We sell hook-up kits for evaporative coolers to homeowners who have one outdoor faucet for both the cooler and the garden hose. We need a valve that screws onto that faucet, controls the hose by hand and also feeds the cooler.

1. It fits a faucet spout with a male 3/4-11.5 NH thread, a garden hose with the matching female coupling, and the cooler's feed fitting with a male 1/8-27 NPT thread.
2. The cooler feed stays live at every setting of the hose control.
3. It holds 125 psi (8.6 bar) without a drip, inside or out.
4. It passes 20 litres a minute to the hose with no more than 1 bar lost.
5. At full pressure it shuts with no more than 2 N m by hand. It goes from shut to fully open in no more than 5 turns, stays where it is left part open, and survives a strong hand at both ends of its travel.
6. It is no more than 100 mm long at any setting. Nothing on it lies more than 35 mm from the faucet thread's axis, so it can be spun on close to a wall. It weighs no more than 300 g.
7. It lives outdoors in sun and rain, with hard water that may stand at 60 °C. It is not for drinking water.
8. An owner can cure a leak caused by wear with a spanner and a screwdriver, leaving the valve on the faucet.
9. We need 50,000 a year. This is a low-priced product, and cost decides between designs that meet the list.
10. The maker is a small valve shop with its own foundry. Its lathes have no taper threading cycle, and assembly is by hand with ordinary tools.

# The design

**One valve, two customers**

I take the pressure case as 10.3 bar (150 psi), a fifth above the request. The other hard case is the hand. With about 73 N on each side of a 55 mm wheel, a strong user applies 4 N m, and does so both when shutting and when opening. I measure heights from the inlet's face, with the handwheel at the far end. On a faucet that points down, the valve hangs with its wheel lowest.

A quarter-turn ball valve would fit the space. But a ball left part open exposes its soft seats to a fast jet, and an owner can't renew those seats with a screwdriver. A screw-down valve with a flat rubber washer throttles well, and the washer is held by one screw.

The cooler port must lie upstream of the seat, because above it the port would go dead whenever the hose is shut. A separate tee on the faucet would also keep it live, but it adds a casting, a joint that can leak and at least another 11.5 mm of inlet depth. Even if the valve shrank by the port's own room, the pair would reach 88.4 + 11.5 mm when open, the whole 100 mm. So the port goes into the valve body, 18.3 mm from the inlet face and a quarter turn from the hose outlet. The outlet leans 10 degrees away from the inlet, which leads the hose slightly downward in use.

**How big a hole, and how far to lift**

At 20 L/min a 9 mm seat bore carries 5.2 m/s, a velocity pressure of 0.14 bar. With a loss coefficient of about 4 for an angle valve, the loss is 0.55 bar. A 7 mm bore would lose about 1.5 bar and fail.

The stem rises 4.94 mm in 3.5 turns of a 9/16-18 thread. The free washer then stands 4.5 mm off the seat, a ring of π × 9 × 4.5 = 127 mm² against the bore's 64 mm². The lead angle is about 2 degrees, far below the friction angle, so pressure can't turn the stem. Drag from the packing holds a part-open setting.

The stem thread could sit in a separate screwed bonnet. I cut it straight into the body's neck instead, which saves a brass piece and a pressure joint. The price is that the stem's head must pass the neck: 12.8 mm through a 13 mm thread bore.

**Rubber as the shut stop**

The seat washer is nitrile, 11.4 × 3 mm, half sunk in a cup on the stem. Shut means 0.45 mm of squeeze, or 15 percent. Pressure lifts with about 80 N on a 10 mm circle, and I estimate 320 N for the squeeze. The thread then takes 400 N × 6.7 mm × 0.21 = 0.56 N m, the wet rubber 320 × 5.1 × 0.3 = 0.49 N m, and the packing a little more: about 1.2 N m in all.

Landing the cup's rim on the seat would give a hard stop, but the rubber bulges out under that rim and would be cut. I let the rubber stop the hand. At 4 N m I expect about 0.9 mm of squeeze, which leaves the rim 0.6 mm clear.

**Keeping the stem dry**

An O-ring can't be taken up when it wears. A solid PTFE packing under a nut can, with a spanner. The nut's inner cone drives the PTFE onto the 8 mm shank and down onto the neck's rim. A stainless washer, 15.5 × 1.21 mm, lies on the rim and keeps the PTFE out of the neck. The packing's outer lip is 0.2 mm longer than this washer is thick, so a new lip meets the rim first and seals there.

The same washer ends the opening travel, because the stem's collar runs up against it. At 4 N m the collar pushes with 4000 / (6.7 × 0.21 + 5.2 × 0.15), about 1.8 kN. That is 13 MPa on the packing behind the washer.

The nut is 22 mm across flats on an M18 × 0.75 thread, which leaves 1.86 to 2 mm of brass behind its flats. The neck between its two threads is then about 1.35 mm thick, with 67 mm² of section: 27 MPa at 1.8 kN.

**What the foundry and lathes ask**

The body is sand cast in leaded brass, which is acceptable because nobody drinks from it. The lower chamber is 22 mm wide behind a 16 mm opening, so a core makes it far more cheaply than boring from solid. One core, tied through the seat, forms both chambers and the throat. The mould parts through the outlet's axis. Machined faces carry 1.5 mm of stock. The seat and the stem thread are cut in one chucking, so that the washer lands square.

The NPT port needs a taper that the lathes can't thread in a cycle, so each turn gets its own program block, 0.059 mm smaller in diameter than the last.

The stem is turned from free-cutting brass bar. The packing nut is hot forged with its hexagon and dome, then bored and threaded. The packing is turned from PTFE rod, the support washer is blanked from strip, and both rubber washers are cut from sheet on steel-rule dies.

The handwheel is cast iron, powder coated. A solid disc 55 mm across and 12 mm thick would weigh 205 g, two thirds of the allowance, so the wheel is a thin shell with eight ribs and open windows. A broached square hole drives it, and a slotted screw in the stem's end holds it on, because a nut sunk in the wheel would need a socket. The screw's 8 mm head laps the 6.1 mm hole by 0.95 mm at each flat, as much as the stem's shoulder does under the hub. Its M4 thread engages for 6.4 mm and leaves 1 mm of brass behind the stem's flats. At 4 N m I estimate 100 MPa of shear there, where half-hard bar typically yields at about 180.

The seat screw (M4 × 10, brass) and the wheel screw (M4 × 8, stainless steel) are bought with locking patches.

**Putting it together**

The seat washer and its screw go onto the stem first. The greased stem is screwed into the neck from above, followed by the support washer, the packing with its cone up, and the packing nut at about 6 N m. The port is plugged and the seat and shell are air tested. Then come the wheel, on its greased square, and its screw, and the hose washer is pressed into the inlet.

To renew the seat washer, the owner turns off the faucet, undoes the packing nut and winds the stem out with the wheel still on it.

**Check against the list**

1. Threads: the sizes are met, with three reservations. The inlet's washer shoulder is 11.5 mm deep where the hose standard has 13.5. The port's thread root starts at about 13.2 mm, so a deeper shoulder would break into it unless everything moved up. I expect a spout to take about 2.7 turns. If they don't hold in test, the port and all above it must move up 2 mm. The outlet has only 7.2 mm of thread, about three turns and short of the standard length, so its grip on the hose is to be tested. The port's stepped taper needs a plug gauge on the first part.
2. Live cooler feed: met at every stem position, as the port at 18.3 mm opens below the seat at 29 mm.
3. 125 psi: designed for 150 psi, to be proved by the air test. That test must also catch a porous neck, the thinnest pressure wall between threads. The faucet joint needs a test of its own, because its washer goes in afterwards.
4. Flow: 0.55 bar by estimate, to be tested.
5. Handling: 3.5 turns of the 5 allowed, met. Shutting torque is about 1.2 N m by estimate, to be tested, as are the part-open hold and the 4 N m cases. The washer stays within 10 to 25 percent squeeze only from about 0.8 to 3 N m, so a habitual strong hand will wear it sooner. The opening stop rests on PTFE, not metal, and at 13 MPa PTFE can creep, more so at 60 °C. Before release that creep must be worked out or the stop moved onto metal.
6. Size and mass: 83.5 mm shut and 88.4 mm open against 100, met. The farthest point is the outlet's end at 31.6 mm against 35, met. The specified mass is 213 g, and the metal as drawn may bring it nearer 240 g; both are under 300 g.
7. Outdoors: stainless steel, PTFE and nitrile suit the water. These brasses can lose zinc where it stands hot, which is to be tested; if they do, dezincification-resistant grades must replace them. Scale on the wet stem thread is to be tested too. The wheel's square hole is masked from the coating and can rust, so it must be plated, or widened and coated. Weathering is to be tested.
8. Repair: met for taking up the packing, open for a new packing or seat washer, missed for the hose washer. Undoing the nut can turn the valve off the faucet unless its 27.4 mm flats are held, so the buyer must say whether a second spanner is allowed. A new packing goes on only with the wheel off, which takes a screwdriver. The hose washer can be changed only with the valve off the faucet. It seals between the two, so before release the buyer must say whether the owner may unscrew the valve for this one washer. Once the nut has crushed the new lip, only 0.7 mm of thread is left, a little under one turn. After that the packing must be replaced.
9. Volume and cost: the processes suit 50,000 a year. Not costed.
10. Maker: met for the lathes and hand assembly, with the long port program as the price. Whether the shop can forge, cast iron, broach and powder coat, or must buy these in, is to be asked.

design.py (build123d, millimetres) builds the pieces and their assembly, and ends with product, the parts list, where each made piece names the folder of its shop programs. Its other words: bodies: what moves as one, the first standing still; joins: how the copies of a body hold; joints: a tree, each at 0 in the pose drawn; holds_by: the pair that keeps a setting, or hand, or load; stops: copies that meet at the end of a range; order: each copy with the way it comes from, and how far; show: about six seconds of the product at work; yearly: how many are made in a year; spec: the ratings, loads, sizes and flows of such a product.

FILE: design.py
"""Evaporative cooler valve: a screw-down hose valve with a side port that is always live."""
from math import atan, cos, degrees, radians, sin, tan

from build123d import *


# Threads: major diameter and pitch
HOSE_D, HOSE_P = 26.99, 2.209  # 3/4-11.5 NH male, ASME B1.20.7
HOSE_DEPTH, HOSE_FLAT = 0.65 * HOSE_P, HOSE_P / 8  # its groove
INLET_D, HOSE_BORE = 27.24, 24.6  # 3/4-11.5 NH female, with the standard's allowance, and its bore
PORT_D, PORT_P, PORT_TAPER = 10.24, 0.941, 1 / 16  # 1/8-27 NPT female, ASME B1.20.1, with its gauge plane at the mouth
PORT_BORE, PORT_FLAT = 8.8, 0.04  # its bore there, and its root
GLAND_D, GLAND_P = 18, 0.75  # M18 x 0.75 under the packing nut, which leaves wall behind the nut's forged flats
COLLAR_D, COLLAR_P = 14.29, 1.411  # 9/16-18 UNF on the stem's collar
SCREW_D, SCREW_P = 4, 0.7  # M4 seat screw and wheel screw
PLAY = 0.08  # comes off the pitch diameter of the male threads on neck and collar
GLAND_MALE, COLLAR_MALE = GLAND_D - 0.02, COLLAR_D - PLAY  # their crests on the neck and on the running collar

# Body, outside; z = 0 is the inlet's face
BARREL_D, NECK_D, SEAM_H, SEAM_W = 31, 21.5, 0.2, 0.6
HEX_AF, HEX_TOP, HEX_EDGE, SHOULDER_TOP = 27.4, 23.8, 1.5, 27.7
NECK_TOP, NECK_BEVEL = 46.6, 0.5
FLAT_FOOT, PORT_FLAT_FOOT = (17.5, 2.6, 2.5), (13.5, 4.6, 6)  # where a flat ends below: height, run-out and blend
PORT_Z, PORT_SINK = 18.3, 10.4
PORT = Plane((HEX_AF / 2, 0, PORT_Z), x_dir=(0, 1, 0), z_dir=(1, 0, 0))
OUTLET_Z, OUTLET_TILT, OUTLET_L = 28.3, 10, 29.2
BRANCH_D, BRANCH_BLEND, SPIGOT_L, SPIGOT_FACE, SPIGOT_LEAD = 19, 2.5, 7.2, 24, 1.2
CONE_Z = 19  # along the outlet, where the branch widens to the spigot
OUTLET = Plane((0, 0, OUTLET_Z), x_dir=(1, 0, 0), z_dir=(0, -cos(radians(OUTLET_TILT)), sin(radians(OUTLET_TILT))))
GLAND_Z, RIM_Z = NECK_TOP + 0.9, 52.4  # the neck's thread, from its run-out to the top

# Body, inside
THROAT_D, MOUTH_D, MOUTH_L, FUNNEL_D, FUNNEL_L = 13, 19, 5.7, 15, 8.7
INLET_THREAD_L, INLET_L, INLET_BORE = 9.5, 11.5, 16  # the thread runs 1 past the washer's face, so that a spout can squeeze it
LOWER_D, LOWER_Z, LOWER_TOP = 22, 13.5, 24.5  # lower chamber
PORT_L = 7.2  # the fitting goes in 4.1 by hand and 2.8 more by wrench
UPPER_D, UPPER_TOP = 16.4, 37.5  # upper chamber
SEAT_Z, SEAT_BORE, SEAT_D, SEAT_SLOPE, SEAT_EDGE = 29, 9, 13, 0.8, 0.4  # a flat seat with a round edge
NECK_BORE, NECK_SINK = 13, 14.5  # the stem thread's bore and its countersink
CHAMFER = 0.5  # at the starts of threads
STOCK = 1.5  # on cast and forged faces that are machined

# Washers and packing; rubber is drawn free
DISC_D, DISC_T, DISC_SQUEEZE, DISC_TIGHT = 11.4, 3, 0.45, 0.9  # seat washer; its squeeze when shut, and under a hand's full force
HOSE_WASHER_D, HOSE_WASHER_HOLE, HOSE_WASHER_T = 25.4, 17, 3  # 1 inch hose washer
SUPPORT_D, SUPPORT_HOLE, SUPPORT_T = 15.5, 8.3, 1.21  # lies on the neck's rim
PACKING_BORE, PACKING_LEAD, PACKING_RECESS = 7.95, 0.3, SUPPORT_D + 0.1
PACKING_LIP = SUPPORT_T + 0.2  # drawn free: the lip meets the neck's rim first, and the nut crushes it until the support washer bears

# Packing nut; z = 0 is its open face
CAP_Z = 48.4  # on a new packing; when it has crushed the lip, a turn of thread is in hand to follow the wear
CAP_AF, CAP_HEX_H, CAP_H, CAP_HOLE, CAP_DRAFT, CAP_BEVEL, CAP_DOME_R = 22, 5.8, 9.4, 8.5, 1.5, 0.7, 45
CAP_THREAD_L, CAP_BORE, CAP_BORE_L, CAP_CONE_D, CAP_CONE_TOP = 5.2, 17.3, 6, 10.5, 7.7
PACKING_EDGE, PACKING_H = CAP_Z + CAP_BORE_L - RIM_Z, CAP_Z + CAP_CONE_TOP - RIM_Z  # the packing's cone is the nut's

# Handwheel; z = 0 is the underside of its rim
WHEEL_Z, RIBS, WHEEL_TURN = 71.2, 8, 21.5
# Its skin from the rim over the ribs into the cup: radius at a rib, height, and how much less the radius is between ribs
CROWN = [(27.5, 0, 2.6), (27.2, 3, 2.6), (26.1, 6, 2.4), (24.2, 8.8, 1.9), (21.4, 11, 1.1), (18.2, 12.1, 0.4), (15, 12.2, 0), (12.7, 11, 0), (11.6, 8.2, 0), (9.5, 5.1, 0)]
# Its underside likewise, in part
ARCH = [(23.6, 0, 2.6), (23.2, 2.6, 2.6), (22.2, 5.2, 2.2), (20.4, 7.3, 1.4), (18, 8.1, 0.6), (15.7, 6.8, 0), (13.6, 3.9, 0), (11, 0.8, 0)]
FLOOR_Z, CUP_Z = CROWN[-1][1], ARCH[-1][1]
RIM_H, RIM_EDGE, LIP_R, LIP_Z = 4.4, 1.3, 15.3, 8.9
RIB_W, RIB_FLARE, RIB_DRAFT, RIB_EDGE, ARCH_EDGE = 5, 2, 7, 1.7, 1
HUB_D, HUB_Z, HUB_HOLE = 14, -3, 6.1
PAN_L, PAN_D, PAN_H, PAN_SLOT, PAN_TURN = 8, 8, 2.4, 1.2, -14  # slotted pan head screw that holds the wheel, ISO 1580

# Stem; z = 0 is the floor of its cup
STEM_Z = SEAT_Z - DISC_SQUEEZE + DISC_T  # its place in the shut valve
SHANK_D = 8
HEAD_D, HEAD_T, CUP_L, CUP_EDGE = 12.8, 2, DISC_T / 2, 0.3  # the cup passes the neck's bore; its round-edged rim stays clear of the seat
LIFT, COLLAR_L, COLLAR_LEAD = 3.5 * COLLAR_P, 7.5, 0.9
COLLAR_TOP = RIM_Z - LIFT - STEM_Z
COLLAR_Z = COLLAR_TOP - COLLAR_L
SQUARE_AF, SQUARE_Z, SQUARE_L = 6, WHEEL_Z + HUB_Z - STEM_Z, 6.5
STEM_L = SQUARE_Z + SQUARE_L  # ends below the wheel's floor, so that the wheel screw clamps the wheel on the shoulder
TAP_L, TAP_DRILL, TAP_DRILL_L = 8.5, 3.3, 10.6
SCREW_L, SCREW_HEAD_D, SCREW_HEAD_H, SCREW_SLOT, SCREW_BITE = 10, 7.4, 2.2, 1, 0.3  # the head sinks into the seat washer


def outline(points, radii=None, plane=Plane.XZ):
    """A half section of (radius, height) points; radii rounds the corners that it lists by number."""
    with BuildSketch() as section:
        Polygon(*points, align=None)
        for corner, radius in (radii or {}).items():
            fillet(section.vertices().sort_by_distance(points[corner])[0], radius)
    return plane * section.face()


def creases(part):
    """The edges at which faces meet at an angle."""
    sides = {}
    for face in part.faces():
        for edge in face.edges():
            sides.setdefault(edge, []).append(face.normal_at(edge @ 0.5))
    return ShapeList(edge for edge, normals in sides.items() if normals[0].get_angle(normals[-1]) > 5)


def body_shell():
    """The solid outside of the casting: barrel, hexagon, neck and outlet branch."""
    barrel, neck, flat = BARREL_D / 2, NECK_D / 2, HEX_AF / 2
    side_view, blends = [(0, 0), (barrel, 0), (barrel, HEX_TOP), (neck, SHOULDER_TOP), (neck, NECK_TOP), (0, NECK_TOP)], {2: 2, 3: 3}
    with BuildPart() as shell:
        revolve(outline(side_view, blends, Plane.YZ))
        for side in range(6):  # spanner flats
            foot, ramp, blend = FLAT_FOOT if side else PORT_FLAT_FOOT
            relief = outline([(flat, foot), (barrel + 0.5, foot - ramp), (barrel + 0.5, NECK_TOP), (flat, NECK_TOP)], {0: blend})
            extrude(Rot(0, 0, 60 * side) * relief, barrel, both=True, mode=Mode.SUBTRACT)
        fillet(creases(shell.part).filter_by_position(Axis.Z, 1, SHOULDER_TOP), HEX_EDGE)
        with BuildSketch(OUTLET):
            Circle(BRANCH_D / 2)
        extrude(amount=OUTLET_L - SPIGOT_L)
        fillet([e for e in creases(shell.part) if e.geom_type != GeomType.CIRCLE], BRANCH_BLEND)
        seam = outline([(r + SEAM_H if r else 0, z) for r, z in side_view], blends)  # the flash of the mould's parting, as a rib
        for angle in (90, -90):
            extrude(Rot(0, 0, angle) * seam, SEAM_W / 2, both=True)
    return shell.part


def lower_core():
    """The cast room from the inlet to the underside of the seat; the foundry's core joins it to the upper one"""
    bore, gate, room = HOSE_BORE / 2 - STOCK, INLET_BORE / 2, LOWER_D / 2
    with BuildPart() as core:
        revolve(outline([(0, 0), (bore, 0), (bore, INLET_L - STOCK), (gate, INLET_L - STOCK), (gate, LOWER_Z), (room, LOWER_Z + 1),
                         (room, LOWER_TOP - 1.5), (SEAT_BORE / 2, LOWER_TOP + 1), (0, LOWER_TOP + 2)], {2: 1.5, 3: 1, 4: 1, 5: 1.5, 6: 2}, Plane.YZ))
        split(bisect_by=Plane((0, -SEAT_BORE / 2, LOWER_TOP + 0.5), z_dir=(0, -1, 1)), keep=Keep.BOTTOM)  # clears the outlet's throat
        with Locations((HEX_AF / 2 - PORT_L, 0, INLET_L - STOCK)):  # leaves a boss for the side port
            Box(LOWER_D, LOWER_D, LOWER_D, align=(Align.MIN, Align.CENTER, Align.MIN), mode=Mode.SUBTRACT)
    return core.part


def upper_core():
    """The cast room from the seat to the neck and the outlet"""
    room, bore, seat = UPPER_D / 2, NECK_BORE / 2 - STOCK, SEAT_D / 2
    top = [(0, SEAT_Z + STOCK), (seat - STOCK / SEAT_SLOPE, SEAT_Z + STOCK)]  # of the cone that carries the seat
    with BuildPart() as core:
        with BuildSketch(OUTLET):
            Circle(THROAT_D / 2)
        extrude(amount=OUTLET_L)
        revolve(outline([*top, (seat + (SEAT_Z - LOWER_Z) / SEAT_SLOPE, LOWER_Z), (0, LOWER_Z)], plane=Plane.YZ), mode=Mode.SUBTRACT)
        revolve(outline([*top, (room, SEAT_Z - (room - seat) * SEAT_SLOPE), (room, UPPER_TOP), (bore, UPPER_TOP + room - bore), (bore, RIM_Z), (0, RIM_Z)],
                        {2: 0.8, 3: 2, 4: 2}, Plane.YZ))
    return core.part


def hose_spigot():
    """The outlet's end with its coarse male thread, 3/4-11.5 NH, along z as in OUTLET."""
    hose, branch, back = HOSE_D / 2, BRANCH_D / 2, OUTLET_L - SPIGOT_L
    root, crest = HOSE_FLAT / 2, HOSE_FLAT / 2 + (HOSE_DEPTH + 0.1) * tan(radians(30))
    groove = outline([(hose - HOSE_DEPTH, root), (hose + 0.1, crest), (hose + 0.1, -crest), (hose - HOSE_DEPTH, -root)])
    turn = Solid.sweep(groove, Edge.make_helix(HOSE_P, HOSE_P, hose), is_frenet=True)
    with BuildPart() as spigot:
        revolve(outline([(0, CONE_Z - 1.5), (branch, CONE_Z - 1.5), (branch, CONE_Z), (hose, back), (hose, OUTLET_L - SPIGOT_LEAD),
                         (SPIGOT_FACE / 2, OUTLET_L), (0, OUTLET_L)], {2: 2}, Plane.YZ))
        for lead in range(5):
            add(Pos(0, 0, OUTLET_L - lead * HOSE_P) * turn, mode=Mode.SUBTRACT)
    return spigot.part


def port_turn(lead):
    """One turn of the side port's taper thread, 1/8-27 NPT, so many pitches below the mouth, along z as in PORT."""
    z, depth = -lead * PORT_P, (PORT_D - PORT_BORE) / 2 + 0.04
    major, root, crest = (PORT_D + z * PORT_TAPER) / 2, PORT_FLAT / 2, PORT_FLAT / 2 + depth * tan(radians(30))
    groove = outline([(major, root), (major - depth, crest), (major - depth, -crest), (major, -root)])
    return Pos(0, 0, z) * Solid.sweep(groove, Edge.make_helix(PORT_P, PORT_P, major, angle=degrees(atan(PORT_TAPER / 2))), is_frenet=True)


def make_body():
    hose, bore, neck, gland, collar, port, sink = (d / 2 for d in (INLET_D, HOSE_BORE, NECK_D, GLAND_MALE, COLLAR_D, PORT_BORE, PORT_SINK))
    with BuildPart() as body:
        add(body_shell())
        add(OUTLET * hose_spigot())
        # bevelled shoulder and threaded end of the neck
        revolve(outline([(neck - NECK_BEVEL, NECK_TOP), (neck + NECK_BEVEL, NECK_TOP - 2 * NECK_BEVEL), (neck + NECK_BEVEL, NECK_TOP)]), mode=Mode.SUBTRACT)
        revolve(outline([(0, NECK_TOP), (gland, NECK_TOP), (gland, RIM_Z - CHAMFER), (gland - CHAMFER, RIM_Z), (0, RIM_Z)]))
        add([lower_core(), upper_core()], mode=Mode.SUBTRACT)
        # inlet: 3/4-11.5 NH thread and washer seat
        revolve(outline([(0, 0), (hose + CHAMFER, 0), (hose, CHAMFER), (hose, INLET_THREAD_L), (bore, INLET_THREAD_L), (bore, INLET_L), (0, INLET_L)], plane=Plane.YZ),
                mode=Mode.SUBTRACT)
        # seat and countersunk stem thread
        revolve(outline([(0, LOWER_TOP - 2), (SEAT_BORE / 2, LOWER_TOP - 2), (SEAT_BORE / 2, SEAT_Z), (collar, SEAT_Z), (collar, RIM_Z + collar - NECK_SINK / 2),
                         (NECK_SINK / 2, RIM_Z), (0, RIM_Z)], {2: SEAT_EDGE}, Plane.YZ), mode=Mode.SUBTRACT)
        # mouth of the outlet
        mouth = outline([(0, OUTLET_L - FUNNEL_L), (FUNNEL_D / 2, OUTLET_L - FUNNEL_L), (MOUTH_D / 2, OUTLET_L - MOUTH_L), (MOUTH_D / 2, OUTLET_L), (0, OUTLET_L)])
        revolve(OUTLET * mouth, Axis(OUTLET.origin, OUTLET.z_dir), mode=Mode.SUBTRACT)
        # side port below the seat: countersink, taper bore and 1/8-27 NPT thread
        taper = outline([(0, 1), (port + PORT_TAPER / 2, 1), (port - (PORT_L + 1) * PORT_TAPER / 2, -PORT_L - 1), (0, -PORT_L - 1)])
        for cut in (outline([(0, 1), (sink + 1, 1), (0, -sink)]), taper):
            revolve(PORT * cut, Axis(PORT.origin, PORT.z_dir), mode=Mode.SUBTRACT)
        for lead in range(10):
            add(PORT * port_turn(lead), mode=Mode.SUBTRACT)
    return body.part


def make_stem():
    head, shank, collar = HEAD_D / 2, SHANK_D / 2, COLLAR_MALE / 2
    with BuildPart() as stem:
        revolve(outline([(0, -CUP_L), (head, -CUP_L), (head, HEAD_T), (shank, HEAD_T), (shank, COLLAR_Z), (collar - COLLAR_LEAD, COLLAR_Z), (collar, COLLAR_Z + COLLAR_LEAD),
                         (collar, COLLAR_TOP - COLLAR_LEAD), (collar - COLLAR_LEAD, COLLAR_TOP), (shank, COLLAR_TOP), (shank, STEM_L - CHAMFER), (shank - CHAMFER, STEM_L),
                         (0, STEM_L)]))
        Cylinder(DISC_D / 2, CUP_L, align=(Align.CENTER, Align.CENTER, Align.MAX), mode=Mode.SUBTRACT)  # cup for the seat washer
        fillet(stem.faces().sort_by(Axis.Z)[0].inner_wires()[0].edges(), CUP_EDGE)
        with BuildSketch(Plane.XY.offset(SQUARE_Z)):  # square for the handwheel
            Circle(SHANK_D)
            Rectangle(SQUARE_AF, SQUARE_AF, mode=Mode.SUBTRACT)
        extrude(amount=SQUARE_L, mode=Mode.SUBTRACT)
        # tapped holes, alike, for the seat screw and the wheel screw
        hole = outline([(0, 0), (SCREW_D / 2, 0), (SCREW_D / 2, TAP_L), (TAP_DRILL / 2, TAP_L), (TAP_DRILL / 2, TAP_DRILL_L), (0, TAP_DRILL_L + 0.3 * TAP_DRILL)])
        for end in (Pos(0, 0, 0), Pos(0, 0, STEM_L) * Rot(180, 0, 0)):
            revolve(end * hole, mode=Mode.SUBTRACT)
    return stem.part


def cap_blank():
    """The outside of the packing nut: a hexagon under a shallow dome."""
    corner, hole = CAP_AF / 2 / cos(radians(30)), CAP_HOLE / 2
    with BuildPart() as cap:
        with BuildSketch():
            RegularPolygon(corner, 6, rotation=30)
        extrude(amount=CAP_H, taper=CAP_DRAFT)
        with BuildSketch(Plane.XZ):
            with BuildLine():
                Polyline((hole, CAP_H), (0, CAP_H), (0, 0), (corner, 0), (corner, CAP_HEX_H))
                RadiusArc((hole, CAP_H), (corner, CAP_HEX_H), CAP_DOME_R)
            make_face()
        revolve(mode=Mode.INTERSECT)
    return cap.part


def make_packing_nut():
    gland, bore, hole, flat = GLAND_D / 2, CAP_BORE / 2, CAP_HOLE / 2, CAP_AF / 2
    with BuildPart() as cap:
        add(cap_blank())
        # thread, and the cone that drives the packing inward
        revolve(outline([(0, 0), (gland, 0), (gland, CAP_THREAD_L), (bore, CAP_THREAD_L), (bore, CAP_BORE_L), (CAP_CONE_D / 2, CAP_CONE_TOP),
                         (hole, CAP_CONE_TOP), (hole, CAP_H), (0, CAP_H)]), mode=Mode.SUBTRACT)
        revolve(outline([(flat + 0.1, 0), (flat + 2, 0), (flat + 2, CAP_BEVEL)]), mode=Mode.SUBTRACT)  # breaks the corners
    return cap.part


def make_packing():
    """A solid PTFE cone that the nut presses onto the stem; round the support washer it seals on the neck's rim"""
    bore, recess, wall = PACKING_BORE / 2, PACKING_RECESS / 2, CAP_BORE / 2
    with BuildPart() as packing:
        revolve(outline([(bore, PACKING_LIP + PACKING_LEAD), (bore + PACKING_LEAD, PACKING_LIP), (recess, PACKING_LIP), (recess, 0), (wall, 0), (wall, PACKING_EDGE),
                         (CAP_CONE_D / 2, PACKING_H), (bore, PACKING_H)]))
    return packing.part


def washer(outside, hole, thickness):
    with BuildPart() as ring:
        Cylinder(outside / 2, thickness, align=(Align.CENTER, Align.CENTER, Align.MIN))
        Hole(hole / 2)
    return ring.part


def make_support_washer():
    return washer(SUPPORT_D, SUPPORT_HOLE, SUPPORT_T)


def make_seat_washer():
    return washer(DISC_D, SCREW_D, DISC_T)


def make_hose_washer():
    return washer(HOSE_WASHER_D, HOSE_WASHER_HOLE, HOSE_WASHER_T)


def wheel_skin(rows):
    """A solid through eight-cornered rings, laid at even steps along the rows."""
    path, rings = Edge.make_spline([Vector(row) for row in rows]), []
    for step in range(17):
        radius, z, hollow = path @ (step / 16)
        points = [Vector(-radius + hollow * (0, 0.66, 1, 0.66)[k % 4], 0, z).rotate(Axis.Z, 90 * k / RIBS) for k in range(4 * RIBS)]
        rings.append(Wire(Edge.make_spline(points, periodic=True, parameters=list(range(4 * RIBS + 1)))))
    return Solid.make_loft(rings)


def wheel_gap():
    """The gap between two ribs: down to the cup's lip inside, and to the rim outside."""
    inner, outer, top = CROWN[-1][0] + 1, CROWN[0][0] + 3, LIP_Z + 6
    with BuildPart() as gap:
        revolve(outline([(inner, LIP_Z), (LIP_R, LIP_Z), (LIP_R + 0.4, RIM_H), (outer, RIM_H), (outer, top), (inner, top)], {1: 1.4, 2: 1.6}), revolution_arc=360 / RIBS)
        for side, angle in ((1, 0), (-1, 360 / RIBS)):
            flank = Plane((LIP_R, side * RIB_W / 2, LIP_Z), z_dir=(-tan(radians(RIB_FLARE)), side, tan(radians(RIB_DRAFT))))
            split(bisect_by=Plane(Rot(0, 0, angle) * flank.location))
        flanks = [f for f in gap.faces().filter_by(GeomType.PLANE) if abs(f.normal_at().Z) < 0.5]
        fillet([e for f in flanks for e in f.edges() if e.center().Z < LIP_Z + 0.1], 1.3)
    return gap.part


def wheel_sector():
    """One eighth of the wheel, from the middle of a rib to the middle of the next."""
    reach, gap = CROWN[0][0] + 3, wheel_gap()
    with BuildPart() as sector:
        revolve(outline([(0, -1), (reach, -1), (reach, reach), (0, reach)]), revolution_arc=360 / RIBS)
        add(wheel_skin(CROWN) - wheel_skin(ARCH), mode=Mode.INTERSECT)
        add(gap, mode=Mode.SUBTRACT)
        for skin, radius in ((-1, RIB_EDGE), (0, ARCH_EDGE)):  # round the window's edge above, then below
            pierced = ShapeList(f for f in sector.faces() if f.inner_wires()).sort_by(lambda f: f.inner_wires()[0].length)
            fillet(pierced[skin].inner_wires()[0].edges(), radius)
        fillet(sector.faces().filter_by(Plane.XY).sort_by(Axis.Z)[0].edges().sort_by(SortBy.LENGTH)[-2:], RIM_EDGE)
    return sector.part


def wheel_casting():
    """Eight sectors closed into one skin, and the hub under the cup."""
    hub = HUB_D / 2
    skin = [f for f in wheel_sector().faces() if f.geom_type != GeomType.PLANE or abs(f.normal_at().Z) > 0.01]
    with BuildPart() as wheel:
        add(Solid(Shell([Rot(0, 0, 360 * k / RIBS) * f for k in range(RIBS) for f in skin])))
        revolve(outline([(0, HUB_Z), (hub, HUB_Z), (hub + 0.5, CUP_Z), (hub + 2.5, CUP_Z), (hub, CUP_Z + 1), (0, CUP_Z + 1)], {1: 1, 2: 1.5}, Plane.YZ))
    return wheel.part


def make_handwheel():
    with BuildPart() as wheel:
        add(wheel_casting())
        with BuildSketch(Plane.XY.offset(HUB_Z)):
            Rectangle(HUB_HOLE, HUB_HOLE)
        extrude(amount=FLOOR_Z - HUB_Z, mode=Mode.SUBTRACT)
    return wheel.part


def make_wheel_screw():
    """A slotted pan head screw, so that the owner can take the wheel off with a screwdriver"""
    shank, head = SCREW_D / 2, PAN_D / 2
    with BuildPart() as screw:
        revolve(outline([(0, -PAN_L), (shank - CHAMFER, -PAN_L), (shank, CHAMFER - PAN_L), (shank, 0), (head, 0), (head, PAN_H), (0, PAN_H)], {5: 1}))
        with Locations((0, 0, PAN_H)):
            Box(2 * PAN_D, PAN_SLOT, 2 * PAN_SLOT, mode=Mode.SUBTRACT)
    return screw.part

def make_seat_screw():
    """A slotted brass bib screw, whose low round head leaves the seat clear"""
    shank, head = SCREW_D / 2, SCREW_HEAD_D / 2
    with BuildPart() as screw:
        with BuildSketch(Plane.XZ):
            with BuildLine():
                Polyline((0, SCREW_HEAD_H), (0, -SCREW_L), (shank - CHAMFER, -SCREW_L), (shank, CHAMFER - SCREW_L), (shank, 0), (head, 0))
                TangentArc((0, SCREW_HEAD_H), (head, 0), tangent=(1, 0))
            make_face()
        revolve()
        with Locations((0, 0, SCREW_HEAD_H)):
            Box(SCREW_HEAD_D, SCREW_SLOT, 2 * SCREW_SLOT, mode=Mode.SUBTRACT)
    return screw.part


if __name__ == "__main__":
    assembly = Compound(children=[
        make_body(),  # Body-1
        Pos(0, 0, INLET_L - HOSE_WASHER_T) * make_hose_washer(),  # Hose washer-1
        Pos(0, 0, STEM_Z) * Rot(0, 0, WHEEL_TURN) * make_stem(),  # Stem-1
        Pos(0, 0, STEM_Z - DISC_T) * make_seat_washer(),  # Seat washer-1
        Pos(0, 0, STEM_Z - DISC_T + SCREW_BITE) * Rot(180, 0, 0) * make_seat_screw(),  # Seat screw-1
        Pos(0, 0, RIM_Z) * make_support_washer(),  # Support washer-1
        Pos(0, 0, RIM_Z) * make_packing(),  # Packing-1
        Pos(0, 0, CAP_Z) * make_packing_nut(),  # Packing nut-1
        Pos(0, 0, WHEEL_Z) * Rot(0, 0, WHEEL_TURN) * make_handwheel(),  # Handwheel-1
        Pos(0, 0, WHEEL_Z + FLOOR_Z) * Rot(0, 0, PAN_TURN) * make_wheel_screw(),  # Wheel screw-1
    ])


def thread(male, d, pitch, start, end):
    return {"male": male, "d": d, "pitch": pitch, "from": [0, 0, start], "to": [0, 0, end]}


OPEN, BAR = 360 * LIFT / COLLAR_P, 10.3
TIGHT = -360 * (DISC_TIGHT - DISC_SQUEEZE) / COLLAR_P  # past the shut pose the squeezed seat washer stops the hand
UP, DOWN = [0, 0, 1], [0, 0, -1]
INLET_MOUTH, OUTLET_MOUTH, PORT_MOUTH = [0, 0, 2], list(OUTLET.from_local_coords((0, 0, OUTLET_L - 2))), [HEX_AF / 2 - 1.5, 0, PORT_Z]

# The brasses are leaded: the valve is for coolers and hoses, not for drinking water. In use it hangs on a faucet by its inlet thread.
product = {
    "name": "Evaporative cooler valve, 3/4 inch hose thread",
    "yearly": 50000,
    "pieces": {
        "Body": {"folder": "body", "material": "brass CC754S", "finish": "brass",  # C85700 with its blasted skin
                 "threads": [thread(True, GLAND_MALE, GLAND_P, GLAND_Z, RIM_Z), thread(False, COLLAR_D, COLLAR_P, UPPER_TOP, RIM_Z),
                             thread(False, INLET_D, HOSE_P, 0, INLET_THREAD_L)]},
        "Stem": {"folder": "stem", "material": "brass C360", "finish": "brass",
                 "threads": [thread(True, COLLAR_MALE, COLLAR_P, COLLAR_Z, COLLAR_TOP), thread(False, SCREW_D, SCREW_P, STEM_L - TAP_L, STEM_L), thread(False, SCREW_D, SCREW_P, 0, TAP_L)]},
        "Packing nut": {"folder": "packing_nut", "material": "brass CW617N", "finish": "brass",  # C37700
                        "threads": [thread(False, GLAND_D, GLAND_P, 0, CAP_THREAD_L)]},
        "Handwheel": {"folder": "handwheel", "material": "cast iron", "finish": "#0a4a1e paint"},  # gloss powder coat
        "Packing": {"folder": "packing", "material": "PTFE", "finish": "white plastic"},
        "Support washer": {"folder": "support_washer", "material": "stainless steel 304", "finish": "stainless steel"},
        "Seat washer": {"folder": "seat_washer", "material": "rubber NBR", "finish": "black rubber"},
        "Hose washer": {"folder": "hose_washer", "material": "rubber NBR", "finish": "black rubber"},
        "Seat screw": {"bought": "brass bib screw M4 x 10, slotted round head, with locking patch", "material": "brass", "finish": "brass", "grams": 1.5,
                       "threads": [thread(True, SCREW_D, SCREW_P, 0, -SCREW_L)]},
        "Wheel screw": {"bought": "slotted pan head screw M4 x 8, stainless steel A2, with locking patch", "material": "stainless steel 304", "grams": 1.4,
                        "finish": "stainless steel",
                        "threads": [thread(True, SCREW_D, SCREW_P, 0, -PAN_L)]},
    },
    # The packing nut stands still with the body; it is tightened to about 6 N m, and taken up as the packing wears
    "bodies": {"body": ["Body-1"], "stem": ["Stem-1", "Seat washer-1", "Seat screw-1", "Handwheel-1", "Wheel screw-1"]},
    "joins": [["Hose washer-1", "Body-1", "press"]],  # its edge also swells into the last turn of the inlet thread
    "joints": [{"name": "open", "type": "screw", "on": "body", "moves": "stem", "at": [0, 0, RIM_Z], "axis": UP, "pitch": COLLAR_P, "range": [TIGHT, OPEN],
                "holds_by": ["Packing-1", "Stem-1"]}],  # the packing drags; against pressure the greased thread locks itself
    "stops": [{"joint": "open", "at": TIGHT, "between": ["Seat washer-1", "Body-1"]},
              {"joint": "open", "at": OPEN, "between": ["Stem-1", "Support washer-1"]}],  # the nut clamps this washer on the rim, through the solid packing
    "order": [
        {"group": "spindle", "steps": [{"put": ["Stem-1"]}, {"put": ["Seat washer-1"], "from": DOWN, "travel": 10}, {"put": ["Seat screw-1"], "from": DOWN, "travel": 15}]},
        {"put": ["Body-1"]},
        {"put": ["@spindle"], "from": UP, "travel": 30},  # screwed in, with grease on the collar's thread and top
        {"put": ["Support washer-1"], "from": UP, "travel": 35},
        {"put": ["Packing-1"], "from": UP, "travel": 35},
        {"put": ["Packing nut-1"], "from": UP, "travel": 35},
        {"put": ["Handwheel-1"], "from": UP, "travel": 20},
        {"put": ["Wheel screw-1"], "from": UP, "travel": 15},
        {"put": ["Hose washer-1"], "from": DOWN, "travel": 15},
    ],
    "show": [{"move": {"open": OPEN}, "seconds": 3}, {"move": {"open": 0}, "seconds": 3}],
    "spec": {
        "size": [52, 57, 83.5], "grams": 213,
        "mates": [["Body-1", "3/4-11.5 NH"], ["Body-1", "1/8 NPT"]],  # the hose thread is female at the inlet and male at the outlet
        "loads": [{"in": "Body-1", "bar": BAR}, {"joint": "open", "newton_metres": 4}],  # a hand's full force; it shuts with a third of that
        # Above the open seat the passage is a ring 4.5 wide, of more area than the bore
        "flows": [{"of": "water", "bar": BAR, "in": INLET_MOUTH, "out": OUTLET_MOUTH, "open": {"open": OPEN}, "shut": {"open": 0}, "bore": SEAT_BORE},
                  {"of": "water", "bar": BAR, "in": INLET_MOUTH, "out": PORT_MOUTH, "open": {"open": 0}, "bore": 6.8}],  # live at every setting
    },
}
